**Background**

Builders of radio-controlled cars need a strong steering servo that survives wet tracks. The product is a standard-size, water-resistant, metal-gear position servo with one output shaft. It follows the receiver's pulse. The car's linkage has its own servo saver, which takes knocks from the wheels. We expect to sell 50,000 a year.

**Goals**

- Stall torque 1.47 N m at 6 V: a 7.5 kg pull on a link 20 mm from the shaft. A third of that, 0.49 N m, continuously.
- 60 degrees in 0.20 s at 6 V.
- Travel of 90 degrees each way by signal, with end stops beyond it that bear a stall.
- Free play at the horn no more than 1.5 degrees.
- Dust and splash protection to IP54. It won't be submerged.
- Mass with horn: aim for 60 g, never above 75 g.
- Works cost below 9 euros, with lead and horn.

**Constraints**

- It drops from above into an opening of 41 x 20.5 mm in a 2 mm plate, lead end first. Four M3 screws hold it, on a pattern of 48.6 x 10 mm.
- The shaft stands upright, 10.2 mm from the middle of the opening, toward the lead end.
- Room: 30 mm below the plate's top face, and 25 mm above it with the horn fitted.
- The output carries the standard 25-tooth spline, 5.9 mm across, with an M3 thread, so that other horns fit. One horn is supplied loose, with a link hole at 20 mm.
- Supply and signal come from the receiver through a standard three-way servo plug of 2.54 mm pitch, rated 3 A. The lead is at least 200 mm long.
- The car's regulator can't take current back from the servo.

# The design

**What a stall does to a 40 mm box**

The worst case is a stall at 1.47 N m. At 20 mm the link pulls 1.47 / 0.020 = 73.5 N, above the case, so it also tips the shaft. The speed of 0.20 s per 60 degrees is 300 degrees a second, or 50 rpm. The plug allows 3 A, so the power is under 18 W.

I choose a brushed motor, 15.5 mm across and 18 long: 14,500 rpm, with 9 mN m and 2.6 A stalled. A brushless one would last longer, but needs a six-transistor bridge and rotor sensing. The cost aim rules that out.

**Folding the train over the motor**

The motor turns 14,500 / 50 = 290 times too fast. Three stages would need about 6.6 each. A body that passes the opening has room for a wheel of about 17 mm, and 17 / 6.6 gives a last pinion of 2.6 mm, with no room for teeth round a 2 mm pin. A last ratio of 3 would leave 9.8 for each of the others, and 9 x 9.8 teeth of module 0.3 make a wheel of 26 mm. Four stages work: 50/9 x 48/11 x 35/9 x 33/11 = 282.8.

Laid out in a row, they'd need 9 + 9 + 9 + 11 = 38 mm between the outer axes, plus half a motor and half an output wheel: 54 mm against 41. So the train folds. The motor stands upright at one end and drives gear 1 on a centre pin. Gear 2 turns back above the motor, gear 3 runs above gear 1 on the same pin, and the output is 11 mm further on. Three axes then span 20 mm.

Gear 2 has to pass its motion up past the output wheel. Its wheel is therefore a hollow hat, 6.9 mm high. It covers a hood that bridges the motor pinion and holds gear 2's short pin.

**Brass where it holds, steel where it doesn't**

The output wheel has module 0.5 and 33 teeth. Its tooth force is 1.47 / 0.00825 = 178 N. It is 5.5 mm thick, in one piece with the shaft, in brass CW617N, which turns and hobs quickly.

Wheel 3 passes between the output wheel, whose top is at 32.4 mm above the base, and the upper bearing at 35.3. At 1.47 / 3 / 0.9 = 0.544 N m it takes 78 N on module 0.4. With 1.9 mm of face, 78 / (1.9 x 0.4) = 103 MPa, times about 3.6 for tooth form and notch, is 370 MPa. Brass that yields at 220 would have to be 3.2 mm thick, and the gap is 2.9. So wheel 3 is case-hardened 16MnCr5.

The small pinions of gears 1 to 3 are of the same steel. Each has its teeth turned down to a stub, which keys into a broached hole in its wheel. Wheels 1 and 2 carry less torque and stay brass, and the motor pinion is brass too.

The three fast meshes have 0.06 mm of backlash, because moulded centres scatter. The last has 0.03, since it counts most at the horn. Together they give about 0.4 degrees there.

**Holding a shaft that is pulled from above**

The shaft runs in two ball bearings, 15.55 mm apart, one on each side of the wheel. The link's pull, taken at the horn's top face, acts 26.85 mm above the lower one. The mesh, 178 / cos 20 = 190 N, acts 8.6 mm above it. At the worst horn angle for each, the upper bearing takes 73.5 x 26.85 / 15.55 + 190 x 8.6 / 15.55 = 232 N, and the lower one 138 N. The 6 x 12 x 3 and 5 x 11 x 3 sizes bear 295 and 280 N at rest. A stall on the end stops sets the lower size: it loads that bearing with about 212 N, and a 5 x 9 x 2.5 would bear only 170.

The other gears run greased on hardened pins. Ball bearings there would cost money and room. Brass bushes spread the centre pin's load into the plastic.

**Knowing the angle, and stopping**

A potentiometer sits under the output, and its blade fits a slot in the shaft's end. Sensing an earlier gear would leave the last mesh's play out of the loop. The slot's round ends pinch the blade's corners by 0.04 mm, so the feedback adds no play.

A steel pin under the output wheel meets moulded shoulders at 95 degrees each way. It sits 6.2 mm from the axis, so that the shoulders leave the lower bearing a way in, and it takes 1.47 / 0.0062 = 237 N. Its hole leaves only 0.27 mm of brass under the nearest tooth gap, but that gap never meets the pinion. The potentiometer has 220 degrees, so 15 remain at each end.

**A case in three mouldings**

The case is glass-filled nylon, PA6-GF30, injection moulded. At 50,000 a year the moulds pay, and the bosses, bearing seats and hood come free. The three mouldings weigh about 17 g. The same walls in aluminium would weigh 17 x 2.7 / 1.36 = 34 g and bring the servo to about 83 g, over the limit.

The middle case carries the gear deck. Its sides narrow downward by 0.5 degrees, so that it leaves a two-plate mould. The top case carries the tabs, the upper bearing and the upper ends of the pins. The cover closes the bottom. Four 2 x 30 screws go up through the cover and the middle case and form their threads in the top case.

**Keeping splashes out**

Each seam has a 0.8 mm rubber ring in a groove 0.6 deep, which squeezes it 25%. The rings run inside the screws, so the screw holes lie outside the sealed room. A small ring at each screw head keeps splashes from running up the hole. A 6 x 1 ring seals the shaft just above its upper bearing.

The lead leaves through a nitrile grommet in a notch at the lower seam. It is bonded in, and a pull goes through the grommet's flange to the wall. Inside, the lead arches down to the board with 4 mm of slack. No cable crosses the moving joint.

**Electronics under the motor**

The board is soldered to the motor's tags. The grommet grips its other end. A controller compares pulse and wiper and drives a four-transistor bridge. It brakes the motor within the bridge, which keeps current out of the car's regulator, and it cuts the drive back after a lasting stall.

**How it goes together**

1. Put the shaft's ring into the top case. Press the bushes and bearings into the mouldings, the pinions into their wheels, the motor pinion onto its shaft and the stop pin into the output gear.
2. Screw the potentiometer under the deck.
3. Solder motor, board and lead on the bench. Plug in the potentiometer at the case's mouth; its wires, about 29 mm long, reach that far.
4. Push the group in and drive the two motor screws from above.
5. Lower gear 1 beside the hood and slide it 1.3 mm under. Add both pins, gear 2, the output gear and gear 3.
6. Lay the ring in the upper seam and lower the top case. The shaft guides it first, then the 2.4 mm lip, and the pins enter last.
7. Put the rings into the cover, close the bottom and drive the case screws. Stick on the label and start the horn screw.

For service, the four screws open both ends.

**Check against the brief**

- Stall torque: not shown yet. Behind lead and bridge the motor has 8.2 mN m, and 0.0082 x 282.8 x 0.9^4 = 1.52 N m, only 3% over, with the 0.9 a stage a guess. If a test finds less than 1.47, the motor needs a winding of fewer turns in thicker wire, within the plug's 3 A. The weak place is the output teeth: about 230 MPa in the root notch against a yield of 220 or more. They may yield there locally, so the output gear needs a stronger metal or a wider face before release. That is then to be tested.
- Continuous 0.49 N m: to be tested for heat.
- Speed: 14,500 / 282.8 = 51.3 rpm, or 0.195 s per 60 degrees before the train's drag. The margin is thin, 2.5%. To be tested; if the drag uses it up, fewer turns on the motor would help here too.
- Travel: 90 degrees each way is met, with stops at 95. A stall there loads the lower bearing with about 212 N, within its rating of 280. The stops themselves under stall are to be tested.
- Play: about 1 degree with the pins' play, estimated. To be tested.
- IP54: to be tested.
- Mass: about 66 g with horn by estimate. The 60 g aim is missed; the 75 g limit is met. The wide output wheel and long shaft are the reason. Both are needed to carry the stall, so a question to the buyer: is a servo some 6 g over the aim acceptable?
- Cost: not costed. The brushed motor, plain pins and moulded case serve it. Milling the spline works against it: at an estimated 2.7 minutes each, it takes 2,250 hours a year. The whole must be costed before release, and a quicker way to form the spline looked for.
- Opening and screws: the body is 40.4 x 20.0 and the hole pattern is met. Tilting it in past the grommet is tight and is to be tried; if it binds, the grommet's boot must be lower.
- Shaft position: met, 10.2 mm.
- Room: met, 27.2 mm below the plate's top face and 20.9 above it with the horn.
- Spline and horn: met, with 25 teeth, 5.9 mm across, an M3 thread and a link hole at 20 mm. The horn also has a hole at 15 mm; a stall there loads the bearings with 274 and 156 N, the upper one close to its rating of 295, and with more if the link's ball stands above the horn. Beyond 3.3 mm above it, the rating is passed, so that hole must go or the upper bearing must grow.
- Plug and lead: met, 2.6 A at most, and about 250 mm.
- Current into the regulator: to be tested.

There is no clutch, so a car without a servo saver could break teeth.

design.py (build123d, millimetres) builds the pieces and their assembly, and ends with product, the parts list, where each made piece names the folder of its shop programs. Its other words: bodies: what moves as one, the first standing still; joins: how the copies of a body hold; joints: a tree, each at 0 in the pose drawn; stops: copies that meet at the end of a range; couples: gears, screws, belts and cables; cables: drawn only; order: each copy with the way it comes from, and how far; show: about six seconds of the product at work; beside: lies by the product; yearly: how many are made in a year; spec: the ratings, loads, sizes and flows of such a product; drives: what moves each axis; tools: tool points with their payload; tolerances: datums, sizes and fits that matter, by piece. Part 1 of 2:

FILE: design.py
"""Water-resistant metal-gear RC servo, standard size: 1.47 N m and 0.20 s per 60 degrees at 6 V."""
import math

from build123d import *


# Case; heights are above the base
CASE_L, CASE_W, CASE_H, CORNER_R = 40.4, 20.0, 38.6, 1.2
LOWER_SEAM, UPPER_SEAM, SHOULDER = 5.0, 26.6, 36.6
SEAM_BREAK, SHOULDER_R, EDGE_R, INSIDE_R, DRAFT = 0.25, 0.15, 0.25, 0.4, 0.6
SLEEVE_DRAFT = 0.5  # the middle case narrows downward, to leave a two-plate mould
LOWER_INSET = (UPPER_SEAM - LOWER_SEAM) * math.tan(math.radians(SLEEVE_DRAFT))
END_SPAN = CASE_L - CASE_W  # between the centres of the rooms' round ends
UPPER_ROOM_R, LOWER_ROOM_R, LIP_PLAY = 8.6, 8.4, 0.05  # rooms at their mouths, and the play of the lips that locate in them
UPPER_LIP_R, LOWER_LIP_R = UPPER_ROOM_R - LIP_PLAY, LOWER_ROOM_R - LIP_PLAY
UPPER_LIP_H, UPPER_LIP_END, LOWER_LIP_H = 2.4, -5.5, 0.6  # the upper lip enters the top case before the gear pins do
TONGUE_X, TONGUE_Y, TONGUE_W = 0.2, 7.8, 5.4  # tongues in notches of the upper lip take up to 80 N lengthwise, at 25 MPa
SEAM_CORD, GROOVE_W, GROOVE_DEPTH = 0.8, 1.05, 0.6  # seam rings, squeezed 25% in grooves that they fill to 80%
SCREW_X, SCREW_Y = 17.95, 7.75  # case screws
SCREW_D, SCREW_L, SCREW_HEAD_D, SCREW_HEAD_H = 2.0, 30.0, 3.5, 0.8
SCREW_HOLE, SCREW_PILOT, SCREW_SEAT, PILOT_DEPTH = 2.2, 1.7, 1.2, 7.9
SCREW_WAIST_Z = UPPER_SEAM - 4  # where the two core pins of a screw hole meet
SMALL_CORD, SMALL_GLAND = 0.6, 0.46  # rings under the screw heads
SHAFT_CORD, SHAFT_GLAND_D, SHAFT_GLAND_H = 1.0, 7.64, 1.25  # ring on the shaft, which turns at 50 rpm at most: squeezed 17%, filling 76% of a gland that the bearing's inner ring closes

# Top case
TAB_SPAN, TAB_W, TAB_Z, TAB_T, TAB_R = 54.7, 18.0, 27.2, 2.4, 0.5
MOUNT_X, MOUNT_Y, MOUNT_D, MOUNT_SLOT = 48.6, 10.0, 4.3, 2.4  # standard servo mount
RIB_W, RIB_H, RIB_END = 1.1, 2.7, 27.0
ROOF_FOOT_R, ROOF_TOP_R, ROOF_FOOT_END, ROOF_TOP_END, ROOF_CORNER_R = 9.7, 9.3, 16.5, 14.9, 0.8
STEP_1_D, STEP_1_Z, STEP_2_D, STEP_2_Z = 14.0, 39.4, 11.3, 39.9
BOW_R, BOW_W, BOW_DEPTH = 3.45, 1.1, 0.3  # the groove across the roof
LABEL_X, LABEL_L, LABEL_W, LABEL_R, LABEL_T = 8.6, 10.4, 16.4, 1.0, 0.15
WALL, ATTIC_R, ATTIC_END, ATTIC_CORNER_R = 1.3, 8.0, 14.2, 3.6  # roof thickness, hollow under the roof

# Middle case and bottom cover
DECK_TOP, DECK_T, WELL_R = 23.9, 2.3, 7.6  # the deck is the floor of a well that holds the first two wheels
DECK_UNDER = DECK_TOP - DECK_T
HOOD_D, HOOD_UNDER, HOOD_WINDOW = 7.6, 27.2, 1.1  # bridge over the motor pinion
WHEEL_ROOM, WHEEL_1_SLIDE = 0.2, 1.3  # wheel 1 is lowered beside the hood and slid under it
POCKET_DEPTH, POCKET_WALL, POCKET_PLAY = 6.0, 1.0, 0.15  # motor pocket
CHEEK_W, CHEEK_H, CHEEK_PITCH = 1.0, 2.8, 7.0  # ribs that clock the potentiometer
TRAY_R, TRAY_FLOOR, MOTOR_ROOM, LIP_GAP = 7.55, 1.0, 0.15, 10.0
RELIEF_L, RELIEF_W, RELIEF_H, BASE_R = 4.2, 4.6, 0.9, 0.8
LEDGE_X, LEDGE_W, LEDGE_REACH = (-10.0, -6.0), 1.0, 1.4  # ribs that the board lies on

# Gear train, 282.8 : 1. A stage is the module, then the teeth, shift and outside diameter of its pinion and of its wheel
STAGE_1 = (0.3, (9, 0.5, 3.55), (50, 0.03, 15.6))
STAGE_2 = (0.3, (11, 0.5, 4.15), (48, 0.03, 15.0))
STAGE_3 = (0.4, (9, 0.45, 4.7), (35, 0.09, 14.8))
STAGE_4 = (0.5, (11, 0.3, 6.8), (33, -0.3, 17.0))
PRESSURE_ANGLE, BACKLASH, OUTPUT_BACKLASH = 20, 0.06, 0.03  # the fast stages have room for the scatter of their moulded centres
OUTPUT_CENTRES, MOTOR_CENTRES = 11.0, 9.0  # from the centre pin
OUTPUT_X = -END_SPAN / 2
CENTRE_X = OUTPUT_X + OUTPUT_CENTRES
MOTOR_X = CENTRE_X + MOTOR_CENTRES
CENTRE_PIN_D, CENTRE_PIN_L = 2.0, 15.0  # it bears 600 MPa in bending at stall
SHORT_PIN_D, SHORT_PIN_L, SHORT_PIN_Z, SHORT_PIN_PRESS = 1.6, 9.0, 28.1, 0.015  # pressed lightly into the hood, and shut in by the top case
CENTRE_BORE, SHORT_BORE = CENTRE_PIN_D + 0.04, SHORT_PIN_D + 0.025  # of the pinions, which run greased; too small to grind, they are reamed, with room for hardening, phosphate and the wheel's press
BUSH_D, BUSH_BORE, BUSH_L, BUSH_PRESS, BUSH_PROUD = 3.5, CENTRE_PIN_D + 0.005, 2.0, 0.03, 0.25  # the knurl's ridges stand above this diameter
WHEEL_1_T, WHEEL_2_T, WHEEL_3_T, OUTPUT_T = 0.8, 1.3, 1.9, 5.5
HAT_D, HAT_BORE, HAT_WEB, HAT_CHAMFER = 10.0, 8.2, 1.8, 0.3  # hollow hub of wheel 2
PINION_2_L, MOTOR_PINION_L = 2.75, 1.8
STUB_1_D, STUB_2_D, STUB_3_D = 3.5, 4.0, 5.7  # turned-down teeth that key into the wheels
BRASS_PRESS, STEEL_PRESS = 0.06, 0.03  # of a stub in its wheel
STUB_PROUD, LEAD_IN = 0.05, 0.15  # the steel stub is the thrust face; chamfer on small turned ends

# Each gear rests on its lower face. Mouldings, bushes and pinions change its end play by 0.25 at most, so it is neither clamped nor meets the next wheel
END_PLAY, TIER_GAP, OUTPUT_Z = 0.25, 0.5, 26.9
LOWER_BUSH_Z = DECK_TOP + BUSH_PROUD - BUSH_L
GEAR_1_Z = DECK_TOP + BUSH_PROUD + STUB_PROUD
GEAR_2_Z = GEAR_1_Z + WHEEL_1_T + TIER_GAP
GEAR_3_Z = GEAR_2_Z + WHEEL_2_T + TIER_GAP
WHEEL_3_Z = OUTPUT_Z + OUTPUT_T + TIER_GAP
PINION_1_L, PINION_3_L = GEAR_3_Z - GEAR_1_Z - WHEEL_1_T, WHEEL_3_Z - GEAR_3_Z
HAT_H = WHEEL_3_Z - TIER_GAP - GEAR_2_Z
HOOD_TOP = GEAR_2_Z + HAT_H - HAT_WEB - STUB_PROUD
UPPER_BUSH_Z = WHEEL_3_Z + WHEEL_3_T + STUB_PROUD + END_PLAY
UPPER_BEARING_Z = WHEEL_3_Z + WHEEL_3_T + TIER_GAP

# Output
SPLINE_D, SPLINE_ROOT_D, SPLINE_TEETH = 5.9, 5.25, 25  # 25T servo spline: grooves of 90 degrees
SPLINE_TOP, SPLINE_L, SPLINE_RUN_OUT, SPLINE_CHAMFER = 43.9, 3.9, 0.6, 0.35
UPPER_BEARING, LOWER_BEARING = (6.0, 12.0, 3.0, 0.85), (5.0, 11.0, 3.0, 0.85)  # open MR126 and 685: bore, outside, width, thickness of a ring
# They lie 15.55 apart, on either side of the wheel. At stall they take 232 and 138 N, or 274 and 156 N with the link in the inner hole; on the end stops the lower one takes 212 N. Their static ratings are 295 and 280 N
LOWER_BEARING_Z, SEAT_FLOOR = 19.75, 1.5
SEAT_PRESS, JOURNAL_PLAY = 0.06, 0.01  # the outer rings are pressed into the nylon, and the shaft slides into the inner rings
SEAT_LEAD_IN, SEAT_SHOULDER, SEAT_RELIEF, SEAT_WALL, JOURNAL_LEAD_IN = 0.3, 0.5, 0.15, 1.0, 0.2
JOURNAL_D, LOWER_JOURNAL_D = UPPER_BEARING[0] - JOURNAL_PLAY, LOWER_BEARING[0] - JOURNAL_PLAY
COLLAR_D, COLLAR_TOP = 6.8, UPPER_BEARING_Z - END_PLAY
SPIGOT_D, SPIGOT_END, SHAFT_END = 5.8, LOWER_BEARING_Z + LOWER_BEARING[2], LOWER_BEARING_Z + 0.1  # the shaft below the wheel
UPPER_SEAT_TOP = UPPER_BEARING_Z + UPPER_BEARING[2]
TAP_D, TAP_DRILL, TAP_DEPTH, TAP_DRILL_DEPTH = 3.0, 2.5, 6.4, 7.3  # M3
KEY_W, KEY_L, KEY_DEPTH = 1.5, 3.55, 2.3  # slot for the potentiometer's blade: its round ends pinch the blade's four corners by 0.04, a light push fit without play
STOP_R, STOP_PIN_D, STOP_PIN_L, STOP_HOLE = 6.2, 2.02, 8.0, 2.0  # the pin stands out of the wheel's underside
TRAVEL, STOP_ANGLE = 90, 95  # by signal; to the stops
STOP_L, STOP_W, STOP_CRADLE = 4.0, 3.4, 0.6  # each stop cradles the pin and takes 237 N at stall
GEAR_ROOM_R, GEAR_ROOM_TOP = 8.7, OUTPUT_Z + OUTPUT_T + TIER_GAP
HORN_SCREW_HEAD_D, HORN_SCREW_HEAD_H, HORN_SCREW_TURN, WASHER_D, WASHER_T = 5.1, 1.9, 20, 5.1, 0.6
HORN_SCREW_L = 6.0

# Motor, potentiometer, board and lead
VOLTS, STALL_AMPS, STALL_TORQUE = 6, 2.6, 1.47
MOTOR_D, MOTOR_L, MOTOR_BOSS_D, MOTOR_BOSS_H, MOTOR_SHAFT_D = 15.5, 18.0, 5.0, 1.4, 1.5
END_CAP_T, TERMINAL_D, TERMINAL_H = 1.5, 3.4, 0.4  # the nylon end cap; bosses round its tags space it off the board
MOTOR_SCREW_D, MOTOR_SCREW_L, MOTOR_SCREW_HEAD_D, MOTOR_SCREW_HEAD_H = 1.6, 3.0, 3.2, 1.3  # ISO 7045
MOTOR_SCREW_Y, MOTOR_SCREW_SEAT, MOTOR_SCREW_COUNTERBORE, MOTOR_TAP_DEPTH = 5.5, DECK_UNDER + 1.4, 3.6, 2.3
KNURL_D, KNURL_RIDGES, KNURL_GROOVE = 1.52, 12, 0.1  # the pinion's bore is the plain shaft's size; the ridges key into it and its brass flows into the grooves, so its rim isn't stretched
MOTOR_PINION_Z, MOTOR_TAIL_D, MOTOR_TAG_Y = 23.7, 4.0, 5.4
ARMATURE_D, ARMATURE_L, ARMATURE_TOP, AIR_GAP, COMMUTATOR_D, COMMUTATOR_L = 10.4, 10.4, -2.8, 0.3, 3.2, 3.0
POT_W, POT_H, POT_BUSH_D, POT_BUSH_H, POT_SHAFT_D = 11.0, 4.6, 5.0, 1.2, 3.0
POT_Z, POT_ANGLE = LOWER_BEARING_Z - SEAT_FLOOR, 220
POT_TAG_Y, POT_TAG_PITCH, POT_TAG_L = 5.0, 2.5, 1.5
POT_SCREW_X, POT_SCREW_Y, POT_SCREW_L, POT_SCREW_HEAD_D = OUTPUT_X + 7.7, 3.4, 5.0, 6.0
POT_BOSS_D, POT_CLAMP = 4.0, 0.15  # the bosses end short, so that the screws' collars bear on the body
BOARD_T, BOARD_R, BOARD_END = 0.8, 7.3, -16.2
BOARD_TOP = DECK_UNDER - MOTOR_L - TERMINAL_H
BOARD_Z = BOARD_TOP - BOARD_T
LEAD_PAD_PITCH, LEAD_BEND_R, LEAD_RISE = 2.0, 3.7, 45  # inside the case the lead rises and arches down to the board, with 4 of slack
LEAD_PAD_X = round(BOARD_END + LEAD_BEND_R * (1 + 2 * math.sin(math.radians(LEAD_RISE))), 1)
LEAD_HOLE, SOCKET_PIN_HOLE, TAG_HOLE, TAIL_HOLE = 0.8, 0.5, 1.6, 4.4
POT_PLUG_X, POT_PLUG_Y, POT_PLUG_PITCH = -10.0, -4.8, 1.25  # three-way wire-to-board connector of the potentiometer
POT_SOCKET, POT_SOCKET_WALL, POT_PLUG_H = (5.5, 3.2, 4.2), 0.5, 4.5
POT_WIRE_D, POT_WIRE_BEND_R, POT_LOOP_X = 0.7, 2.4, -4.5
NOTCH_W, NOTCH_H, GROMMET_W, BOOT_H, GROMMET_OUT = 5.4, 2.3, 6.8, 2.7, 3.8  # the boot is low enough for the servo to tilt into an opening 41 long in a 2 plate
CORE_D, LEAD_Z = 1.2, LOWER_SEAM + NOTCH_H / 2
GROMMET_X = -CASE_L / 2 + (UPPER_SEAM - LEAD_Z) * math.tan(math.radians(SLEEVE_DRAFT))
FLANGE_W, FLANGE_H, GROMMET_SQUEEZE, CORE_SQUEEZE = 7.6, 3.6, 0.2, 0.15  # the lead is also bonded in; a pull goes through the flange to the wall
JAW_T, JAW_REACH, JAW_SQUEEZE = 0.9, 1.2, 0.1  # the grommet's foot grips the end of the board
PLUG_L, PLUG_W, PLUG_T, PLUG_PITCH = 14.0, 7.9, 2.6, 2.54  # JR servo plug
PLUG_AT, CONTACT_X, CONTACT_W = (-66.0, -47.0), 2.0, 1.6

HORN_AT, HORN_TURN = (-7.7, -26.9), 0.8
HORN_L, HORN_W, HORN_T, HORN_REACH, HORN_INNER_REACH = 29.8, 11.5, 3.0, 20.0, 15.0
HUB_D, HUB_TOP, BOSS_W, BOSS_TOP, HORN_HOLE = 9.4, 7.8, 5.8, 5.6, 2.5
HORN_COUNTERSINK = 3.2
SOCKET_DEPTH, SOCKET_PRESS, SOCKET_MOUTH, HORN_WEB = 3.6, 0.03, 0.9, 1.5  # the mouth clears the spline's run-out, so the floor seats on the shaft's end
EJECTOR_D, EJECTOR_AT, EJECTOR_DEPTH = 2.6, ((6.0, 3.8), (16.0, 4.3)), 0.08

UP = (Align.CENTER, Align.CENTER, Align.MIN)
DOWN = (Align.CENTER, Align.CENTER, Align.MAX)
SCREWS = [(sx * SCREW_X, sy * SCREW_Y) for sx in (-1, 1) for sy in (-1, 1)]
POT_SCREWS = [(POT_SCREW_X, side * POT_SCREW_Y) for side in (-1, 1)]
MOTOR_SCREWS = [(MOTOR_X, side * MOTOR_SCREW_Y) for side in (-1, 1)]
OUTPUT_AXIS = Axis((OUTPUT_X, 0, 0), (0, 0, 1))


def level(z):
    return Plane.XY.offset(z)


def polar(r, degrees):
    return r * math.cos(math.radians(degrees)), r * math.sin(math.radians(degrees))


def pinion_of(stage):
    """Module, teeth, shift, outside diameter and thinning of a stage's pinion. The last stage's backlash comes off the steel, to spare the brass."""
    return stage[0], *stage[1], OUTPUT_BACKLASH if stage == STAGE_4 else 0


def wheel_of(stage):
    return stage[0], *stage[2], 0 if stage == STAGE_4 else BACKLASH


def ratio(stage):
    return stage[2][0] / stage[1][0]


def tip_d(gear):
    return gear[3]


def root_d(gear):
    module, teeth, shift, _, _ = gear
    return module * (teeth - 2.5 + 2 * shift)


def half_tooth(gear, r):
    """Half the angle that an involute tooth spans at radius r, in degrees."""
    module, teeth, shift, _, thinning = gear
    a = math.radians(PRESSURE_ANGLE)
    at_r = math.acos(min(1, module * teeth / 2 * math.cos(a) / r))
    thickness = module * (math.pi / 2 + 2 * shift * math.tan(a)) - thinning
    return math.degrees(thickness / (module * teeth) + math.tan(a) - a - math.tan(at_r) + at_r)


def toothed(gear, z=0.0):
    """Section of a spur gear at height z, with a tooth on +X."""
    module, teeth = gear[:2]
    root, tip = root_d(gear) / 2, tip_d(gear) / 2
    start = max(root, module * teeth / 2 * math.cos(math.radians(PRESSURE_ANGLE)))
    foot = start if start > root + 0.08 else root
    pitch = 360 / teeth

    def flank(r, side, mid=0):
        return polar(r, mid + side * half_tooth(gear, r))

    with BuildSketch(level(z), mode=Mode.PRIVATE) as section:
        with BuildLine(mode=Mode.PRIVATE) as tooth:
            for side in (-1, 1):
                ThreePointArc(flank(foot, side), flank((foot + tip) / 2, side), flank(tip, side))
                if foot > root:
                    Line(flank(root, side), flank(foot, side))
            ThreePointArc(flank(tip, -1), polar(tip, 0), flank(tip, 1))
            ThreePointArc(flank(root, 1), polar(root, pitch / 2), flank(root, -1, pitch))
        add(Face(Wire([edge.rotate(Axis.Z, k * pitch) for k in range(teeth) for edge in tooth.edges()])))
    return section.sketch


def stub_socket(gear, socket_d):
    """Corners of the broached hole that takes a pinion's stub: it fills the gaps, and is tight on the tips of the teeth."""
    teeth, root, tip = gear[1], root_d(gear) / 2, socket_d / 2
    flank = [(r, half_tooth(gear, r)) for r in (tip, (tip + root) / 2, root + 0.05)]
    tooth = [*((r, -a) for r, a in reversed(flank)), (tip, 0), *flank, (root, 180 / teeth)]
    return [polar(r, k * 360 / teeth + a) for k in range(teeth) for r, a in tooth]


def spline_groove(root_r, z):
    """Section of one groove of the spline, on +X."""
    with BuildSketch(level(z), mode=Mode.PRIVATE) as groove:
        Polygon((root_r, 0), (root_r + 0.4, -0.4), (root_r + 0.4, 0.4), align=None)
    return groove.sketch


def stadium(r, z):
    """The round-ended outline of the rooms, lips and seal grooves."""
    with BuildSketch(level(z), mode=Mode.PRIVATE) as outline:
        SlotCenterToCenter(END_SPAN, 2 * r)
    return outline.sketch


def band(inner, outer, z):
    with BuildSketch(level(z), mode=Mode.PRIVATE) as outline:
        SlotCenterToCenter(END_SPAN, 2 * outer)
        SlotCenterToCenter(END_SPAN, 2 * inner, mode=Mode.SUBTRACT)
    return outline.sketch


def case_outline(z, inset=0.0):
    with BuildSketch(level(z), mode=Mode.PRIVATE) as outline:
        RectangleRounded(CASE_L - 2 * inset, CASE_W - 2 * inset, CORNER_R - inset)
    return outline.sketch


def roof_outline(r, end, z, corner_r=ROOF_CORNER_R):
    """Round about the output, square at the other end."""
    with BuildSketch(level(z), mode=Mode.PRIVATE) as outline:
        with BuildLine():
            Polyline((OUTPUT_X, -r), (end, -r), (end, r), (OUTPUT_X, r))
            ThreePointArc((OUTPUT_X, r), (OUTPUT_X - r, 0), (OUTPUT_X, -r))
        make_face()
        fillet(outline.vertices().group_by(Axis.X)[-1], corner_r)
    return outline.sketch


def rim(part, z):
    """The outer edges of the largest flat face at height z."""
    flats = [f for f in part.faces().filter_by(Plane.XY) if abs(f.center().Z - z) < 1e-4]
    return max(flats, key=lambda f: f.bounding_box().diagonal).outer_wire().edges()


def room(outline, depth, taper=DRAFT):
    """The drafted hollow of a moulding, from its mouth to a floor with rounded edges."""
    with BuildPart(mode=Mode.PRIVATE) as hollow:
        extrude(outline, depth, taper=taper)
        fillet(hollow.faces().sort_by(Axis.Z)[-1 if depth > 0 else 0].edges(), INSIDE_R)
    return hollow.part


def turned(profile):
    """A half section in (radius, height), to be revolved about Z."""
    with BuildSketch(Plane.XZ, mode=Mode.PRIVATE) as section:
        Polygon(*profile, align=None)
    return section.sketch


def make_top_case():
    ceiling, attic = SHOULDER - WALL, CASE_H - WALL
    with BuildPart() as case:
        # Walls, shoulder and raised roof
        extrude(case_outline(UPPER_SEAM), TAB_Z - UPPER_SEAM)
        extrude(case_outline(TAB_Z), SHOULDER - TAB_Z, taper=DRAFT)
        chamfer(rim(case, UPPER_SEAM), SEAM_BREAK)
        fillet(rim(case, SHOULDER), SHOULDER_R)
        loft([roof_outline(ROOF_FOOT_R, ROOF_FOOT_END, SHOULDER), roof_outline(ROOF_TOP_R, ROOF_TOP_END, CASE_H)], ruled=True)
        fillet(rim(case, CASE_H), EDGE_R)
        # Stepped ring round the shaft
        for d, foot, top in ((STEP_1_D, CASE_H, STEP_1_Z), (STEP_2_D, STEP_1_Z, STEP_2_Z)):
            with BuildSketch(level(foot)):
                with Locations((OUTPUT_X, 0)):
                    Circle(d / 2)
            extrude(amount=top - foot, taper=5)
            fillet(rim(case, top), EDGE_R)
        # Groove across the roof, bowed round the centre pin, and the label's recess
        with BuildSketch(level(CASE_H)):
            with Locations((CENTRE_X, 0)):
                Circle(BOW_R)
                Rectangle(BOW_W, CASE_W, align=(Align.MIN, Align.CENTER))
                Circle(BOW_R - BOW_W, mode=Mode.SUBTRACT)
            with Locations((CENTRE_X + BOW_W, 0)):
                Rectangle(BOW_R, CASE_W, align=(Align.MIN, Align.CENTER), mode=Mode.SUBTRACT)
        extrude(amount=-BOW_DEPTH, mode=Mode.SUBTRACT)
        with BuildSketch(level(CASE_H)):
            with Locations((LABEL_X, 0)):
                RectangleRounded(LABEL_L + 0.3, LABEL_W + 0.3, LABEL_R + 0.15)
        extrude(amount=-LABEL_T, mode=Mode.SUBTRACT)
        # Mounting tabs with their open holes and ribs
        with BuildSketch(level(TAB_Z)):
            RectangleRounded(TAB_SPAN, TAB_W, TAB_R)
        extrude(amount=TAB_T, taper=1)
        with BuildSketch(level(TAB_Z)):
            with GridLocations(MOUNT_X, MOUNT_Y, 2, 2):
                Circle(MOUNT_D / 2)
            with GridLocations(TAB_SPAN, MOUNT_Y, 2, 2):
                Rectangle(TAB_SPAN - MOUNT_X, MOUNT_SLOT)
        extrude(amount=TAB_T, mode=Mode.SUBTRACT)
        with Locations(level(TAB_Z + TAB_T)), GridLocations(MOUNT_X, MOUNT_Y, 2, 2):
            Cone(MOUNT_D / 2 - 0.1, MOUNT_D / 2 + 0.3, 0.2, align=DOWN, mode=Mode.SUBTRACT)
        root = CASE_L / 2 - 0.2
        with BuildSketch(Plane.XZ):
            Polygon((root, TAB_Z + TAB_T), (RIB_END, TAB_Z + TAB_T), (root, TAB_Z + TAB_T + RIB_H), align=None)
            mirror(about=Plane.YZ)
        extrude(amount=RIB_W / 2, both=True)
        # Gear room, widened round the output gear, and the hollow under the roof
        add(room(stadium(UPPER_ROOM_R, UPPER_SEAM), ceiling - UPPER_SEAM), mode=Mode.SUBTRACT)
        with BuildSketch(level(UPPER_SEAM)):
            with Locations((OUTPUT_X, 0)):
                Circle(GEAR_ROOM_R)
        extrude(amount=GEAR_ROOM_TOP - UPPER_SEAM, taper=DRAFT, mode=Mode.SUBTRACT)
        add(room(roof_outline(ATTIC_R, ATTIC_END, ceiling - 0.1, ATTIC_CORNER_R), attic - ceiling + 0.1, 3), mode=Mode.SUBTRACT)
        # Locating tongues
        with BuildSketch(level(UPPER_SEAM)):
            with Locations((TONGUE_X, TONGUE_Y)):
                Rectangle(TONGUE_W, UPPER_ROOM_R - WELL_R, align=(Align.CENTER, Align.MIN))
            mirror(about=Plane.XZ)
        extrude(amount=attic - UPPER_SEAM, dir=(0, 0, 1), taper=-DRAFT)
        # Bosses of the bearing and the two pins
        pin_boss_z = GEAR_2_Z + HAT_H + PINION_2_L + END_PLAY
        for x, d, z in ((OUTPUT_X, UPPER_BEARING[1] + 2 * SEAT_WALL, UPPER_BEARING_Z), (CENTRE_X, BUSH_D + 2 * WALL, UPPER_BUSH_Z + BUSH_PROUD), (MOTOR_X, SHORT_PIN_D + 2 * WALL, pin_boss_z)):
            with BuildSketch(level(z)):
                with Locations((x, 0)):
                    Circle(d / 2)
            extrude(amount=attic - z, taper=-1)
        # Bearing seat, relieved over the inner ring, gland of the shaft ring and shaft hole
        seat_r, gland_r, hole_r = (UPPER_BEARING[1] - SEAT_PRESS) / 2, SHAFT_GLAND_D / 2, UPPER_BEARING[0] / 2 + 0.1
        relief_r, relief_z, gland_top = seat_r - UPPER_BEARING[3], UPPER_SEAT_TOP + SEAT_RELIEF, UPPER_SEAT_TOP + SHAFT_GLAND_H
        seat = turned([(0, UPPER_BEARING_Z), (seat_r + SEAT_LEAD_IN, UPPER_BEARING_Z), (seat_r, UPPER_BEARING_Z + SEAT_LEAD_IN), (seat_r, UPPER_SEAT_TOP), (relief_r, UPPER_SEAT_TOP),
                       (relief_r - SEAT_RELIEF, relief_z), (gland_r + 0.2, relief_z), (gland_r, relief_z + 0.2), (gland_r, gland_top), (hole_r, gland_top), (hole_r, STEP_2_Z), (0, STEP_2_Z)])
        revolve(Pos(OUTPUT_X, 0) * seat, OUTPUT_AXIS, mode=Mode.SUBTRACT)
        # Sockets of the bush and the short pin, and the screws' pilot holes
        with Locations((CENTRE_X, 0, UPPER_BUSH_Z)):
            Cylinder((BUSH_D - BUSH_PRESS) / 2, BUSH_L, align=UP, mode=Mode.SUBTRACT)
            Cylinder(CENTRE_PIN_D / 2 + 0.1, BUSH_L + END_PLAY, align=UP, mode=Mode.SUBTRACT)
            Cone(BUSH_D / 2 + 0.4, BUSH_D / 2 - 0.1, BUSH_PROUD + 0.3, align=UP, mode=Mode.SUBTRACT)
        with Locations((MOTOR_X, 0, pin_boss_z)):
            Cylinder(SHORT_PIN_D / 2, SHORT_PIN_Z + SHORT_PIN_L + END_PLAY - pin_boss_z, align=UP, mode=Mode.SUBTRACT)
            Cone(SHORT_PIN_D / 2 + 0.3, SHORT_PIN_D / 2, 0.3, align=UP, mode=Mode.SUBTRACT)
        with Locations(level(UPPER_SEAM)), Locations(*SCREWS):
            Cylinder(SCREW_PILOT / 2, PILOT_DEPTH, align=UP, mode=Mode.SUBTRACT)
            Cone(SCREW_HOLE / 2, SCREW_PILOT / 2, 0.5, align=UP, mode=Mode.SUBTRACT)
    return case.part


def make_middle_case():
    with BuildPart() as case:
        # Sleeve, closed by the gear deck
        extrude(case_outline(UPPER_SEAM), LOWER_SEAM - UPPER_SEAM, taper=SLEEVE_DRAFT)
        chamfer(rim(case, LOWER_SEAM), SEAM_BREAK)
        add(room(stadium(LOWER_ROOM_R, LOWER_SEAM), DECK_UNDER - LOWER_SEAM), mode=Mode.SUBTRACT)
        # Locating lip: it ends short of the output gear, and is notched for the top case's tongues
        lip_top = UPPER_SEAM + UPPER_LIP_H
        extrude(stadium(UPPER_LIP_R, UPPER_SEAM), UPPER_LIP_H)
        chamfer(rim(case, lip_top), 0.3)
        with BuildSketch(level(UPPER_SEAM)):
            with Locations((TONGUE_X, 0)):
                Rectangle(TONGUE_W + 2 * LIP_PLAY, CASE_W)
            with Locations((UPPER_LIP_END, 0)):
                Rectangle(CASE_W, CASE_W, align=(Align.MAX, Align.CENTER))
        extrude(amount=UPPER_LIP_H, taper=-DRAFT, mode=Mode.SUBTRACT)
        with BuildSketch(Plane.XZ):
            with Locations((TONGUE_X, lip_top)):
                Trapezoid(TONGUE_W + 0.8, 0.4, 45, rotation=180, align=(Align.CENTER, Align.MIN))
        extrude(amount=CASE_W / 2, both=True, mode=Mode.SUBTRACT)
        # Well of the first two wheels, and groove of the upper seam ring
        add(room(stadium(WELL_R, lip_top), DECK_TOP - lip_top), mode=Mode.SUBTRACT)
        extrude(band(UPPER_LIP_R, UPPER_LIP_R + GROOVE_W, UPPER_SEAM), -GROOVE_DEPTH, mode=Mode.SUBTRACT)
        # Shoulders that the stop pin meets; they stand clear of the lower bearing's way in
        pin_r = STOP_PIN_D / 2
        with BuildSketch(level(DECK_TOP)):
            with Locations((OUTPUT_X, 0)), PolarLocations(STOP_R, 1, 180 - STOP_ANGLE):
                with Locations((0.55 - pin_r, STOP_CRADLE - pin_r)):
                    Rectangle(STOP_W, STOP_L, align=(Align.MIN, Align.MAX))
                Circle(pin_r, mode=Mode.SUBTRACT)
            mirror(about=Plane.XZ)
            add(stadium(WELL_R + 0.3, 0), mode=Mode.INTERSECT)
        extrude(amount=OUTPUT_Z - TIER_GAP - DECK_TOP, dir=(0, 0, 1))
        # Room for the first two wheels, and the way in of wheel 1
        with BuildSketch(level(DECK_TOP)):
            with Locations((CENTRE_X - WHEEL_1_SLIDE / 2, 0)):
                SlotCenterToCenter(WHEEL_1_SLIDE, tip_d(wheel_of(STAGE_1)) + 2 * WHEEL_ROOM)
            with Locations((MOTOR_X, 0)):
                Circle(tip_d(wheel_of(STAGE_2)) / 2 + WHEEL_ROOM)
        extrude(amount=lip_top - DECK_TOP, taper=-DRAFT, mode=Mode.SUBTRACT)
        # Motor pocket: a half-round wall that runs into the sides
        with BuildSketch(level(DECK_UNDER - POCKET_DEPTH)):
            with Locations((MOTOR_X, 0)):
                Circle(MOTOR_D / 2 + POCKET_PLAY + POCKET_WALL)
                Rectangle(MOTOR_D, CASE_W, align=(Align.MIN, Align.CENTER), mode=Mode.SUBTRACT)
        extrude(amount=POCKET_DEPTH + INSIDE_R, taper=-DRAFT)
        with BuildSketch(level(DECK_UNDER - POCKET_DEPTH)):
            with Locations((MOTOR_X, 0)):
                Circle(MOTOR_D / 2 + POCKET_PLAY)
        extrude(amount=POCKET_DEPTH, taper=DRAFT, mode=Mode.SUBTRACT)
        with Locations((MOTOR_X, 0, DECK_UNDER - POCKET_DEPTH)):
            Cone(MOTOR_D / 2 + 0.4, MOTOR_D / 2 + 0.1, 0.4, align=UP, mode=Mode.SUBTRACT)
        # Hood over the motor pinion: open toward gear 1, with the short pin's socket on top
        with BuildSketch(level(DECK_TOP)):
            with Locations((MOTOR_X, 0)):
                Circle(HOOD_D / 2)
            with Locations((MOTOR_X - HOOD_WINDOW, 0)):
                Rectangle(HOOD_D, HOOD_D, align=(Align.MAX, Align.CENTER), mode=Mode.SUBTRACT)
        extrude(amount=HOOD_TOP - 1.5 - DECK_TOP, taper=DRAFT)
        with Locations((MOTOR_X, 0, DECK_UNDER)):
            Cylinder(MOTOR_BOSS_D / 2 + 0.02, HOOD_UNDER - DECK_UNDER, align=UP, mode=Mode.SUBTRACT)
            Cone(MOTOR_BOSS_D / 2 + 0.3, MOTOR_BOSS_D / 2, 0.3, align=UP, mode=Mode.SUBTRACT)
        with Locations((MOTOR_X, 0, HOOD_UNDER)):
            Cone(MOTOR_BOSS_D / 2 - 0.2, MOTOR_BOSS_D / 2 - 0.3, HOOD_TOP - HOOD_UNDER, align=UP)
        with Locations((MOTOR_X, 0, HOOD_TOP)):
            Cylinder((SHORT_PIN_D - SHORT_PIN_PRESS) / 2, HOOD_TOP - SHORT_PIN_Z, align=DOWN, mode=Mode.SUBTRACT)
            Cone(SHORT_PIN_D / 2 - 0.1, SHORT_PIN_D / 2 + 0.2, 0.3, align=DOWN, mode=Mode.SUBTRACT)
        # Counterbored holes of the motor's screws; the heads' way runs up the sides of the hood
        with Locations(level(MOTOR_SCREW_SEAT)), Locations(*MOTOR_SCREWS):
            Cylinder(MOTOR_SCREW_D / 2 + 0.1, MOTOR_SCREW_SEAT - DECK_UNDER, align=DOWN, mode=Mode.SUBTRACT)
        with BuildSketch(level(MOTOR_SCREW_SEAT)):
            with Locations(*MOTOR_SCREWS):
                Circle(MOTOR_SCREW_COUNTERBORE / 2)
        extrude(amount=HOOD_TOP - MOTOR_SCREW_SEAT, taper=-DRAFT, mode=Mode.SUBTRACT)
        # Socket of the centre pin's bush
        with Locations((CENTRE_X, 0, LOWER_BUSH_Z)):
            Cylinder((BUSH_D - BUSH_PRESS) / 2, BUSH_L, align=UP, mode=Mode.SUBTRACT)
        with Locations((CENTRE_X, 0, DECK_TOP)):
            Cone(BUSH_D / 2 - 0.1, BUSH_D / 2 + 0.2, 0.3, align=DOWN, mode=Mode.SUBTRACT)
        # Boss of the lower bearing, tied to the walls and to the screw bosses; its end is the potentiometer's seat
        with BuildSketch(level(POT_Z)):
            with Locations((OUTPUT_X, 0)):
                Circle(LOWER_BEARING[1] / 2 + WALL)
                with GridLocations(CHEEK_PITCH, 0, 2, 1):
                    Rectangle(CHEEK_W, 2 * LOWER_ROOM_R)
            with Locations(*POT_SCREWS):
                Rectangle(POT_SCREW_X - OUTPUT_X, POT_BOSS_D / 2, align=(Align.MAX, Align.CENTER))
        extrude(amount=DECK_UNDER - POT_Z, taper=-DRAFT)
        # Four cheeks and two screw bosses of the potentiometer
        with BuildSketch(level(POT_Z)):
            with Locations((OUTPUT_X, 0)), GridLocations(CHEEK_PITCH, 0, 2, 1):
                Rectangle(CHEEK_W, 2 * LOWER_ROOM_R)
                Rectangle(CHEEK_W, POT_W + 0.2, mode=Mode.SUBTRACT)
        extrude(amount=-CHEEK_H)
        boss_z = POT_Z - POT_H + POT_CLAMP
        with BuildSketch(level(boss_z)):
            with Locations(*POT_SCREWS):
                Circle(POT_BOSS_D / 2)
        extrude(amount=DECK_UNDER - boss_z, taper=-DRAFT)
        with Locations(level(boss_z)), Locations(*POT_SCREWS):
            Cylinder(SCREW_PILOT / 2, DECK_UNDER - boss_z, align=UP, mode=Mode.SUBTRACT)
        # Seat of the lower bearing, relieved under the inner ring, and hole of the potentiometer's bush
        seat_r, entry_r, bush_r = (LOWER_BEARING[1] - SEAT_PRESS) / 2, LOWER_BEARING[1] / 2 + 0.2, POT_BUSH_D / 2 + 0.03
        relief_r, relief_z = seat_r - SEAT_SHOULDER, LOWER_BEARING_Z - SEAT_RELIEF
        seat = turned([(0, POT_Z), (bush_r + 0.3, POT_Z), (bush_r, POT_Z + 0.3), (bush_r, relief_z), (relief_r - SEAT_RELIEF, relief_z), (relief_r, LOWER_BEARING_Z), (seat_r, LOWER_BEARING_Z),
                       (seat_r, SPIGOT_END), (entry_r, SPIGOT_END + SEAT_LEAD_IN), (entry_r + 0.05, DECK_TOP), (0, DECK_TOP)])
        revolve(Pos(OUTPUT_X, 0) * seat, OUTPUT_AXIS, mode=Mode.SUBTRACT)
        # Screw holes and the grommet's notch
        waist_r = SCREW_HOLE / 2 - 0.05
        with Locations(level(SCREW_WAIST_Z)), Locations(*SCREWS):
            Cone(waist_r, waist_r + 0.04, UPPER_SEAM - SCREW_WAIST_Z, align=UP, mode=Mode.SUBTRACT)
            Cone(waist_r + 0.16, waist_r, SCREW_WAIST_Z - LOWER_SEAM, align=DOWN, mode=Mode.SUBTRACT)
        with Locations((-CASE_L / 2, 0, LOWER_SEAM)):
            Box(CASE_W / 2, NOTCH_W, NOTCH_H, align=UP, mode=Mode.SUBTRACT)
    return case.part


def make_bottom_cover():
    with BuildPart() as cover:
        extrude(case_outline(LOWER_SEAM, LOWER_INSET), -LOWER_SEAM, taper=DRAFT)
        fillet(rim(cover, 0), BASE_R)
        # Corner reliefs
        with BuildSketch():
            with GridLocations(CASE_L, CASE_W, 2, 2):
                RectangleRounded(2 * RELIEF_L, 2 * RELIEF_W, 1.5)
        extrude(amount=RELIEF_H, mode=Mode.SUBTRACT)
        # Tray, locating lip and groove of the lower seam ring; the lip is left off beside the motor and at the grommet
        lip_top = LOWER_SEAM + LOWER_LIP_H
        extrude(stadium(LOWER_LIP_R, LOWER_SEAM), LOWER_LIP_H)
        chamfer(rim(cover, lip_top), 0.2)
        add(room(stadium(TRAY_R, lip_top), TRAY_FLOOR - lip_top), mode=Mode.SUBTRACT)
        with Locations((MOTOR_X, 0, BOARD_Z)):
            Cylinder(MOTOR_D / 2 + MOTOR_ROOM, LOWER_SEAM, align=UP, mode=Mode.SUBTRACT)
        extrude(band(LOWER_LIP_R, LOWER_LIP_R + GROOVE_W, LOWER_SEAM), -GROOVE_DEPTH, mode=Mode.SUBTRACT)
        with Locations((-CASE_L / 2, 0, LOWER_SEAM)):
            Box(CASE_W / 2, FLANGE_W + 0.4, LOWER_LIP_H, align=UP, mode=Mode.SUBTRACT)
        with Locations((MOTOR_X + LIP_GAP / 4, 0, LOWER_SEAM)):
            Box(LIP_GAP, CASE_W, LOWER_LIP_H, align=UP, mode=Mode.SUBTRACT)
        # Ribs that carry the board's free end
        with BuildSketch(level(TRAY_FLOOR)):
            for x in LEDGE_X:
                with Locations((x, 0)), GridLocations(0, 2 * TRAY_R - LEDGE_REACH + 0.4, 1, 2):
                    Rectangle(LEDGE_W, LEDGE_REACH + 0.4)
        extrude(amount=BOARD_Z - TRAY_FLOOR)
        # Screw holes with counterbores and glands
        with Locations(*SCREWS):
            Cylinder(SCREW_HOLE / 2, LOWER_SEAM, align=UP, mode=Mode.SUBTRACT)
            Cylinder(SCREW_HEAD_D / 2 + 0.05, SCREW_SEAT, align=UP, mode=Mode.SUBTRACT)
            Cylinder(SCREW_D / 2 + SMALL_GLAND, SCREW_SEAT + SMALL_CORD + 0.15, align=UP, mode=Mode.SUBTRACT)
    return cover.part


def make_horn():
    with BuildPart() as horn:
        with BuildSketch(level(HORN_T)):
            with Locations(((HORN_L - HORN_W) / 2, 0)):
                SlotOverall(HORN_L, HORN_W)
        extrude(amount=-HORN_T, taper=1)
        fillet(rim(horn, 0), 0.4)
        with BuildSketch(level(HORN_T)):
            Circle(HUB_D / 2 + 0.05)
        extrude(amount=HUB_TOP - HORN_T, taper=1)
        fillet(rim(horn, HUB_TOP), 0.3)
        with BuildSketch(level(HORN_T)):
            with Locations(((HORN_REACH + HORN_INNER_REACH) / 2, 0)):
                SlotCenterToCenter(HORN_REACH - HORN_INNER_REACH, BOSS_W)
        extrude(amount=BOSS_TOP - HORN_T, taper=1)
        fillet(rim(horn, BOSS_TOP), 0.3)
        top_face = max(horn.faces().filter_by(Plane.XY), key=lambda f: len(f.inner_wires()))
        fillet([edge for root in top_face.inner_wires() for edge in root.edges()], 0.3)
        # Socket for the 25T servo spline, tight on its flanks
        with BuildSketch(level(HUB_TOP)):
            Circle(SPLINE_D / 2 + 0.03)
            with PolarLocations(0, SPLINE_TEETH):
                add(spline_groove((SPLINE_ROOT_D - SOCKET_PRESS) / 2, 0), mode=Mode.SUBTRACT)
        extrude(amount=-SOCKET_DEPTH, mode=Mode.SUBTRACT)
        with Locations((0, 0, HUB_TOP)):
            Cone(SPLINE_ROOT_D / 2 - 0.05, SPLINE_D / 2 + 0.15, SOCKET_MOUTH, align=DOWN, mode=Mode.SUBTRACT)
        # Hole and counterbore of the horn screw
        Cylinder(TAP_D / 2 + 0.1, HUB_TOP, align=UP, mode=Mode.SUBTRACT)
        Cone(HORN_SCREW_HEAD_D / 2 + 0.5, HORN_SCREW_HEAD_D / 2 + 0.4, HUB_TOP - SOCKET_DEPTH - HORN_WEB, align=UP, mode=Mode.SUBTRACT)
        # Link holes; the outer one is tapped M3 for a ball stud
        with Locations((HORN_INNER_REACH, 0)):
            Cylinder(HORN_HOLE / 2, BOSS_TOP, align=UP, mode=Mode.SUBTRACT)
        with Locations((HORN_REACH, 0)):
            Cylinder(TAP_D / 2, BOSS_TOP, align=UP, mode=Mode.SUBTRACT)
        with Locations((HORN_REACH, 0, BOSS_TOP)):
            Cone(TAP_DRILL / 2, HORN_COUNTERSINK / 2, (HORN_COUNTERSINK - TAP_DRILL) / 2, align=DOWN, mode=Mode.SUBTRACT)
        # Ejector marks
        with Locations(*[(x, side * y, HORN_T) for x, y in EJECTOR_AT for side in (-1, 1)]):
            Cylinder(EJECTOR_D / 2, EJECTOR_DEPTH, align=DOWN, mode=Mode.SUBTRACT)
    return horn.part


def make_output_gear():
    top, collar_top, shoulder, end = (z - OUTPUT_Z for z in (SPLINE_TOP, COLLAR_TOP, SPIGOT_END, SHAFT_END))
    with BuildPart() as gear:
        extrude(toothed(wheel_of(STAGE_4)), OUTPUT_T, dir=(0, 0, 1))
        # Shaft
        spline_r, neck, lower_r = SPLINE_D / 2, top - SPLINE_L, LOWER_JOURNAL_D / 2
        revolve(turned([(0, end), (lower_r - SEAT_LEAD_IN, end), (lower_r, end + SEAT_LEAD_IN), (lower_r, shoulder), (SPIGOT_D / 2, shoulder), (SPIGOT_D / 2, 0), (COLLAR_D / 2, 0),
                        (COLLAR_D / 2, collar_top), (JOURNAL_D / 2, collar_top), (JOURNAL_D / 2, neck - JOURNAL_LEAD_IN), (spline_r, neck),
                        (spline_r, top - SPLINE_CHAMFER), (spline_r - SPLINE_CHAMFER, top), (0, top)]), Axis.Z)
        # 25T servo spline: the grooves run out above the journal
        with BuildPart(mode=Mode.PRIVATE) as groove:
            loft([spline_groove(spline_r + 0.02, neck), spline_groove(SPLINE_ROOT_D / 2, neck + SPLINE_RUN_OUT), spline_groove(SPLINE_ROOT_D / 2, top + 1)], ruled=True)
        with PolarLocations(0, SPLINE_TEETH):
            add(groove.part, mode=Mode.SUBTRACT)
        # M3 hole of the horn screw
        cone = TAP_DRILL / 2 / math.tan(math.radians(70))
        revolve(turned([(0, top), (TAP_D / 2, top), (TAP_D / 2, top - TAP_DEPTH), (TAP_DRILL / 2, top - TAP_DEPTH), (TAP_DRILL / 2, top - TAP_DRILL_DEPTH), (0, top - TAP_DRILL_DEPTH - cone)]), Axis.Z, mode=Mode.SUBTRACT)
        # Slot for the potentiometer shaft and hole of the stop pin
        with BuildSketch(level(end)):
            SlotOverall(KEY_L, KEY_W)
        extrude(amount=KEY_DEPTH, mode=Mode.SUBTRACT)
        with Locations((-STOP_R, 0)):
            Cylinder(STOP_HOLE / 2, OUTPUT_T, align=UP, mode=Mode.SUBTRACT)
    return gear.part


def keyed_wheel(stage, thickness, pinion, socket_d):
    """A flat wheel with the broached hole for its pinion."""
    with BuildPart() as wheel:
        extrude(toothed(wheel_of(stage)), thickness, dir=(0, 0, 1))
        with BuildSketch():
            Polygon(*stub_socket(pinion, socket_d), align=None)
        extrude(amount=thickness, mode=Mode.SUBTRACT)
    return wheel.part


def make_wheel_1():
    return keyed_wheel(STAGE_1, WHEEL_1_T, pinion_of(STAGE_2), STUB_1_D - BRASS_PRESS)


def make_wheel_3():
    return keyed_wheel(STAGE_3, WHEEL_3_T, pinion_of(STAGE_4), STUB_3_D - STEEL_PRESS)


def make_wheel_2():
    with BuildPart() as wheel:
        extrude(toothed(wheel_of(STAGE_2)), WHEEL_2_T, dir=(0, 0, 1))
        Cylinder(HAT_D / 2, HAT_H, align=UP)
        chamfer(rim(wheel, HAT_H), HAT_CHAMFER)
        Cylinder(HAT_BORE / 2, HAT_H - HAT_WEB, align=UP, mode=Mode.SUBTRACT)
        with BuildSketch():
            Polygon(*stub_socket(pinion_of(STAGE_3), STUB_2_D - BRASS_PRESS), align=None)
        extrude(amount=HAT_H, mode=Mode.SUBTRACT)
    return wheel.part

def stubbed_pinion(stage, length, stub_d, stub_l, bore):
    """Full teeth from z = 0 up; below the shoulder they are turned down to a stub with a lead-in."""
    gear = pinion_of(stage)
    with BuildPart() as pinion:
        extrude(toothed(gear, -stub_l), stub_l + length, dir=(0, 0, 1))
        outside = tip_d(gear) / 2 + 0.1
        revolve(turned([(stub_d / 2 - LEAD_IN, -stub_l), (outside, -stub_l), (outside, 0), (stub_d / 2, 0), (stub_d / 2, LEAD_IN - stub_l)]), Axis.Z, mode=Mode.SUBTRACT)
        with Locations((0, 0, -stub_l)):
            Cylinder(bore / 2, stub_l + length, align=UP, mode=Mode.SUBTRACT)
    return pinion.part


def make_pinion_1():
    return stubbed_pinion(STAGE_2, PINION_1_L, STUB_1_D, WHEEL_1_T + STUB_PROUD, CENTRE_BORE)


def make_pinion_2():
    return stubbed_pinion(STAGE_3, PINION_2_L, STUB_2_D, HAT_WEB + STUB_PROUD, SHORT_BORE)


def make_pinion_3():
    return stubbed_pinion(STAGE_4, PINION_3_L, STUB_3_D, WHEEL_3_T + STUB_PROUD, CENTRE_BORE)


def make_motor_pinion():
    with BuildPart() as pinion:
        extrude(toothed(pinion_of(STAGE_1)), MOTOR_PINION_L, dir=(0, 0, 1))
        Cylinder(MOTOR_SHAFT_D / 2, MOTOR_PINION_L, align=UP, mode=Mode.SUBTRACT)
    return pinion.part


def make_pin_bush():
    """The chamfered end goes into the nylon; the pin enters the countersunk mouth at the top."""
    with BuildPart() as bush:
        Cylinder(BUSH_D / 2, BUSH_L, align=UP)
        chamfer(rim(bush, 0), LEAD_IN)
        Cylinder(BUSH_BORE / 2, BUSH_L, align=UP, mode=Mode.SUBTRACT)
        with Locations((0, 0, BUSH_L)):
            Cone(BUSH_BORE / 2, BUSH_BORE / 2 + LEAD_IN, LEAD_IN, align=DOWN, mode=Mode.SUBTRACT)
    return bush.part


def lead_section(x):
    """The grommet's slot for the flat lead, across X: three cores and the webs between them."""
    with BuildSketch(Plane.YZ.offset(x), mode=Mode.PRIVATE) as section:
        Rectangle(2 * CORE_D, CORE_D / 2)
        with GridLocations(CORE_D, 0, 3, 1):
            Circle((CORE_D - CORE_SQUEEZE) / 2)
    return section.sketch


def make_grommet():
    """Origin on the lead's axis at the case's end face; the boot points to -X."""
    seam, front, middle = LOWER_SEAM - LEAD_Z, BOARD_END - GROMMET_X, BOARD_Z + BOARD_T / 2 - LEAD_Z
    with BuildPart() as grommet:
        with BuildSketch(Plane.YZ):
            RectangleRounded(GROMMET_W, BOOT_H, 0.8)
        with BuildSketch(Plane.YZ.offset(-GROMMET_OUT)):
            RectangleRounded(NOTCH_W, BOOT_H, 0.8)
        loft()
        # The neck is a little larger than its notch
        Box(front - 1.5, NOTCH_W + 2 * GROMMET_SQUEEZE, NOTCH_H + 2 * GROMMET_SQUEEZE, align=(Align.MIN, Align.CENTER, Align.CENTER))
        # The flange lies on the round end wall, and the foot hangs into the cover's tray
        foot_h = BOARD_T + 2 * JAW_T
        for r, width, low, high in ((LOWER_ROOM_R - LIP_PLAY, FLANGE_W, seam, seam + FLANGE_H), (BOARD_R, NOTCH_W, middle - foot_h / 2, seam)):
            with BuildSketch(level(low)):
                with Locations((OUTPUT_X - GROMMET_X, 0)):
                    Circle(r)
                Rectangle(2 * front, width, mode=Mode.INTERSECT)
            extrude(amount=high - low)
        with Locations((front, 0, middle)):
            Box(JAW_REACH, NOTCH_W, foot_h, align=(Align.MIN, Align.CENTER, Align.CENTER))
            Box(JAW_REACH, NOTCH_W, BOARD_T - JAW_SQUEEZE, align=(Align.MIN, Align.CENTER, Align.CENTER), mode=Mode.SUBTRACT)
        extrude(lead_section(0), front + 1, both=True, mode=Mode.SUBTRACT)
    return grommet.part


def make_label():
    with BuildPart() as label:
        with BuildSketch():
            RectangleRounded(LABEL_L, LABEL_W, LABEL_R)
        extrude(amount=LABEL_T)
    return label.part


def make_board():
    with BuildPart() as board:
        with BuildSketch():
            SlotCenterToCenter(END_SPAN, 2 * BOARD_R)
            with Locations((BOARD_END, 0)):
                Rectangle(BOARD_R, 2 * BOARD_R, align=(Align.MAX, Align.CENTER), mode=Mode.SUBTRACT)
        extrude(amount=BOARD_T)
        with BuildSketch():
            with Locations((MOTOR_X, 0)):
                Circle(TAIL_HOLE / 2)
                with GridLocations(0, 2 * MOTOR_TAG_Y, 1, 2):
                    Circle(TAG_HOLE / 2)
            with Locations((LEAD_PAD_X, 0)), GridLocations(0, LEAD_PAD_PITCH, 1, 3):
                Circle(LEAD_HOLE / 2)
            with Locations((POT_PLUG_X, POT_PLUG_Y)), GridLocations(POT_PLUG_PITCH, 0, 3, 1):
                Circle(SOCKET_PIN_HOLE / 2)
        extrude(amount=BOARD_T, mode=Mode.SUBTRACT)
    return board.part


# Bought parts


def make_motor_can():
    """Front face at z = 0, with two tapped holes; the end cap closes the other end."""
    with BuildPart() as can:
        Cylinder(MOTOR_D / 2, MOTOR_L - END_CAP_T, align=DOWN)
        fillet(rim(can, 0), 0.6)
        Cylinder(MOTOR_BOSS_D / 2, MOTOR_BOSS_H, align=UP)
        chamfer(rim(can, MOTOR_BOSS_H), 0.3)
        with GridLocations(0, 2 * MOTOR_SCREW_Y, 1, 2):
            Cylinder(MOTOR_SCREW_D / 2, MOTOR_TAP_DEPTH, align=DOWN, mode=Mode.SUBTRACT)
        with Locations((0, 0, MOTOR_BOSS_H)):
            Cylinder(MOTOR_SHAFT_D / 2 + 0.02, MOTOR_L, align=DOWN, mode=Mode.SUBTRACT)
        with Locations((0, 0, ARMATURE_TOP + AIR_GAP)):
            Cylinder(ARMATURE_D / 2 + AIR_GAP, MOTOR_L, align=DOWN, mode=Mode.SUBTRACT)
    return can.part


def make_motor_end_cap():
    """Outer face at z = 0; the tail bearing and the two tags on their bosses point down."""
    with BuildPart() as cap:
        Cylinder(MOTOR_D / 2, END_CAP_T, align=UP)
        Cylinder(MOTOR_TAIL_D / 2, 0.9, align=DOWN)
        with GridLocations(0, 2 * MOTOR_TAG_Y, 1, 2):
            Cylinder(TERMINAL_D / 2, TERMINAL_H, align=DOWN)
            Box(1.5, 0.3, TERMINAL_H + BOARD_T + 0.5, align=DOWN)
        Cylinder(MOTOR_SHAFT_D / 2 + 0.02, END_CAP_T, align=UP, mode=Mode.SUBTRACT)
    return cap.part


def make_motor_rotor():
    tip = MOTOR_PINION_Z + MOTOR_PINION_L - DECK_UNDER
    with BuildPart() as rotor:
        with Locations((0, 0, tip)):
            Cylinder(MOTOR_SHAFT_D / 2, tip + MOTOR_L - 0.05, align=DOWN)
        chamfer(rim(rotor, tip), LEAD_IN)
        # Straight knurl under the pinion
        with Locations((0, 0, tip - MOTOR_PINION_L)):
            Cylinder(KNURL_D / 2, MOTOR_PINION_L - 2 * LEAD_IN, align=UP)
        with BuildSketch(level(tip - MOTOR_PINION_L)):
            with PolarLocations(KNURL_D / 2, KNURL_RIDGES):
                RegularPolygon(KNURL_GROOVE, 4)
        extrude(amount=MOTOR_PINION_L, mode=Mode.SUBTRACT)
        # Three-pole armature and commutator
        with BuildSketch(level(ARMATURE_TOP)):
            Circle(ARMATURE_D / 2)
            with PolarLocations(ARMATURE_D / 2, 3):
                Rectangle(4, 1.2, mode=Mode.SUBTRACT)
        extrude(amount=-ARMATURE_L)
        with Locations((0, 0, ARMATURE_TOP - ARMATURE_L)):
            Cylinder(COMMUTATOR_D / 2, COMMUTATOR_L, align=DOWN)
    return rotor.part


def make_pot_body():
    with BuildPart() as pot:
        with BuildSketch():
            RectangleRounded(POT_W, POT_W, 0.8)
        extrude(amount=-POT_H)
        Cylinder(POT_BUSH_D / 2, POT_BUSH_H, align=UP)
        with Locations((0, POT_TAG_Y, -POT_H)), GridLocations(POT_TAG_PITCH, 0, 3, 1):
            Box(0.9, 0.3, POT_TAG_L, align=DOWN)
        with Locations((0, 0, POT_BUSH_H)):
            Cylinder(POT_SHAFT_D / 2 + 0.02, POT_BUSH_H + POT_H - 1, align=DOWN, mode=Mode.SUBTRACT)
    return pot.part


def make_pot_shaft():
    neck = SHAFT_END - SEAT_RELIEF - POT_Z
    with BuildPart() as shaft:
        with Locations((0, 0, neck)):
            Cylinder(POT_SHAFT_D / 2, neck + POT_H - 1.05, align=DOWN)
        with BuildSketch(level(neck)):
            Circle(POT_SHAFT_D / 2)
            Rectangle(POT_SHAFT_D, KEY_W - 0.02, mode=Mode.INTERSECT)
        extrude(amount=KEY_DEPTH)
        chamfer(rim(shaft, neck + KEY_DEPTH), 0.2)
    return shaft.part


def make_pot_socket():
    """Header on the board: a shell with a keyway in one wall, and three pins."""
    length, width, height = POT_SOCKET
    with BuildPart() as socket:
        Box(length, width, height, align=UP)
        with Locations((0, 0, height)):
            Box(length - 2 * POT_SOCKET_WALL, width - 2 * POT_SOCKET_WALL, height - 2 * POT_SOCKET_WALL, align=DOWN, mode=Mode.SUBTRACT)
            Box(POT_PLUG_PITCH, width / 2, height / 2, align=(Align.CENTER, Align.MAX, Align.MAX), mode=Mode.SUBTRACT)
        with Locations((0, 0, -BOARD_T - 0.5)), GridLocations(POT_PLUG_PITCH, 0, 3, 1):
            Box(0.32, 0.32, height, align=UP)
    return socket.part


def make_pot_plug():
    """Crimp housing on the potentiometer's wires, with its key."""
    length, width, height = POT_SOCKET
    with BuildPart() as plug:
        Box(length - 2 * POT_SOCKET_WALL, width - 2 * POT_SOCKET_WALL, POT_PLUG_H, align=UP)
        with Locations((0, 0, POT_PLUG_H)):
            Box(POT_PLUG_PITCH, width / 2, POT_PLUG_H - height / 2, align=(Align.CENTER, Align.MAX, Align.MAX))
        with GridLocations(POT_PLUG_PITCH, 0, 3, 1):
            Box(0.32, 0.32, POT_PLUG_H - 1, align=UP, mode=Mode.SUBTRACT)
    return plug.part


def make_inner_ring(size):
    bore, _, width, thickness = size
    with BuildPart() as ring:
        Cylinder(bore / 2 + thickness, width, align=UP)
        Cylinder(bore / 2, width, align=UP, mode=Mode.SUBTRACT)
        chamfer([e for e in ring.edges().filter_by(GeomType.CIRCLE) if abs(e.radius - bore / 2) < 1e-6], 0.1)
    return ring.part


def make_outer_ring(size):
    bore, outside, width, thickness = size
    r, race, cage = outside / 2, outside / 2 - thickness, bore / 2 + thickness + 0.03
    with BuildPart() as ring:
        revolve(turned([(race, 0), (r - 0.1, 0), (r, 0.1), (r, width - 0.1), (r - 0.1, width), (race, width), (race, width - 0.2), (cage, width - 0.2), (cage, 0.2), (race, 0.2)]), Axis.Z)
    return ring.part


def make_pin(d, length):
    with BuildPart() as pin:
        Cylinder(d / 2, length, align=UP)
        chamfer(pin.edges().filter_by(GeomType.CIRCLE), LEAD_IN)
    return pin.part


def make_o_ring(bore, cord):
    with BuildPart() as ring:
        Torus((bore + cord) / 2, cord / 2)
    return ring.part


def make_seam_ring():
    """An O-ring as it lies in its round-ended groove."""
    r = (UPPER_LIP_R + LOWER_LIP_R + GROOVE_W) / 2
    with BuildPart() as ring:
        with BuildSketch(Plane.YZ):
            with Locations((-r, 0)):
                Circle(SEAM_CORD / 2)
        sweep(path=stadium(r, 0).wire())
    return ring.part


def make_screw(d, length, head_d, head_h, collar_d=0.0):
    """Pan head with a cross recess; the origin is under the head."""
    with BuildPart() as screw:
        with BuildSketch(Plane.XZ):
            with BuildLine():
                Polyline((0, head_h), (0, -length), (d * 0.35, -length), (d / 2, d * 0.15 - length), (d / 2, 0), (head_d / 2, 0), (head_d / 2, head_h * 0.5))
                TangentArc((head_d / 2, head_h * 0.5), (head_d * 0.39, head_h * 0.83), tangent=(0, 1))
                TangentArc((0, head_h), (head_d * 0.39, head_h * 0.83), tangent=(1, 0))
            make_face()
        revolve(axis=Axis.Z)
        if collar_d:
            Cylinder(collar_d / 2, 0.4, align=UP)
        for plane in (Plane.XZ, Plane.YZ):
            with BuildSketch(plane):
                Polygon((-head_d * 0.33, head_h), (-d * 0.12, head_h * 0.15), (d * 0.12, head_h * 0.15), (head_d * 0.33, head_h), align=None)
            extrude(amount=d * 0.11, both=True, mode=Mode.SUBTRACT)
        with Locations((0, 0, head_h)):
            Cone(d * 0.13, d * 0.33, head_h * 0.8, align=DOWN, mode=Mode.SUBTRACT)
    return screw.part


def make_lock_washer():
    with BuildPart() as washer:
        with BuildSketch():
            Circle(WASHER_D / 2)
            Circle(TAP_D / 2 + 0.05, mode=Mode.SUBTRACT)
            Rectangle(0.3, WASHER_D, align=(Align.CENTER, Align.MIN), mode=Mode.SUBTRACT)
        extrude(amount=WASHER_T)
    return washer.part
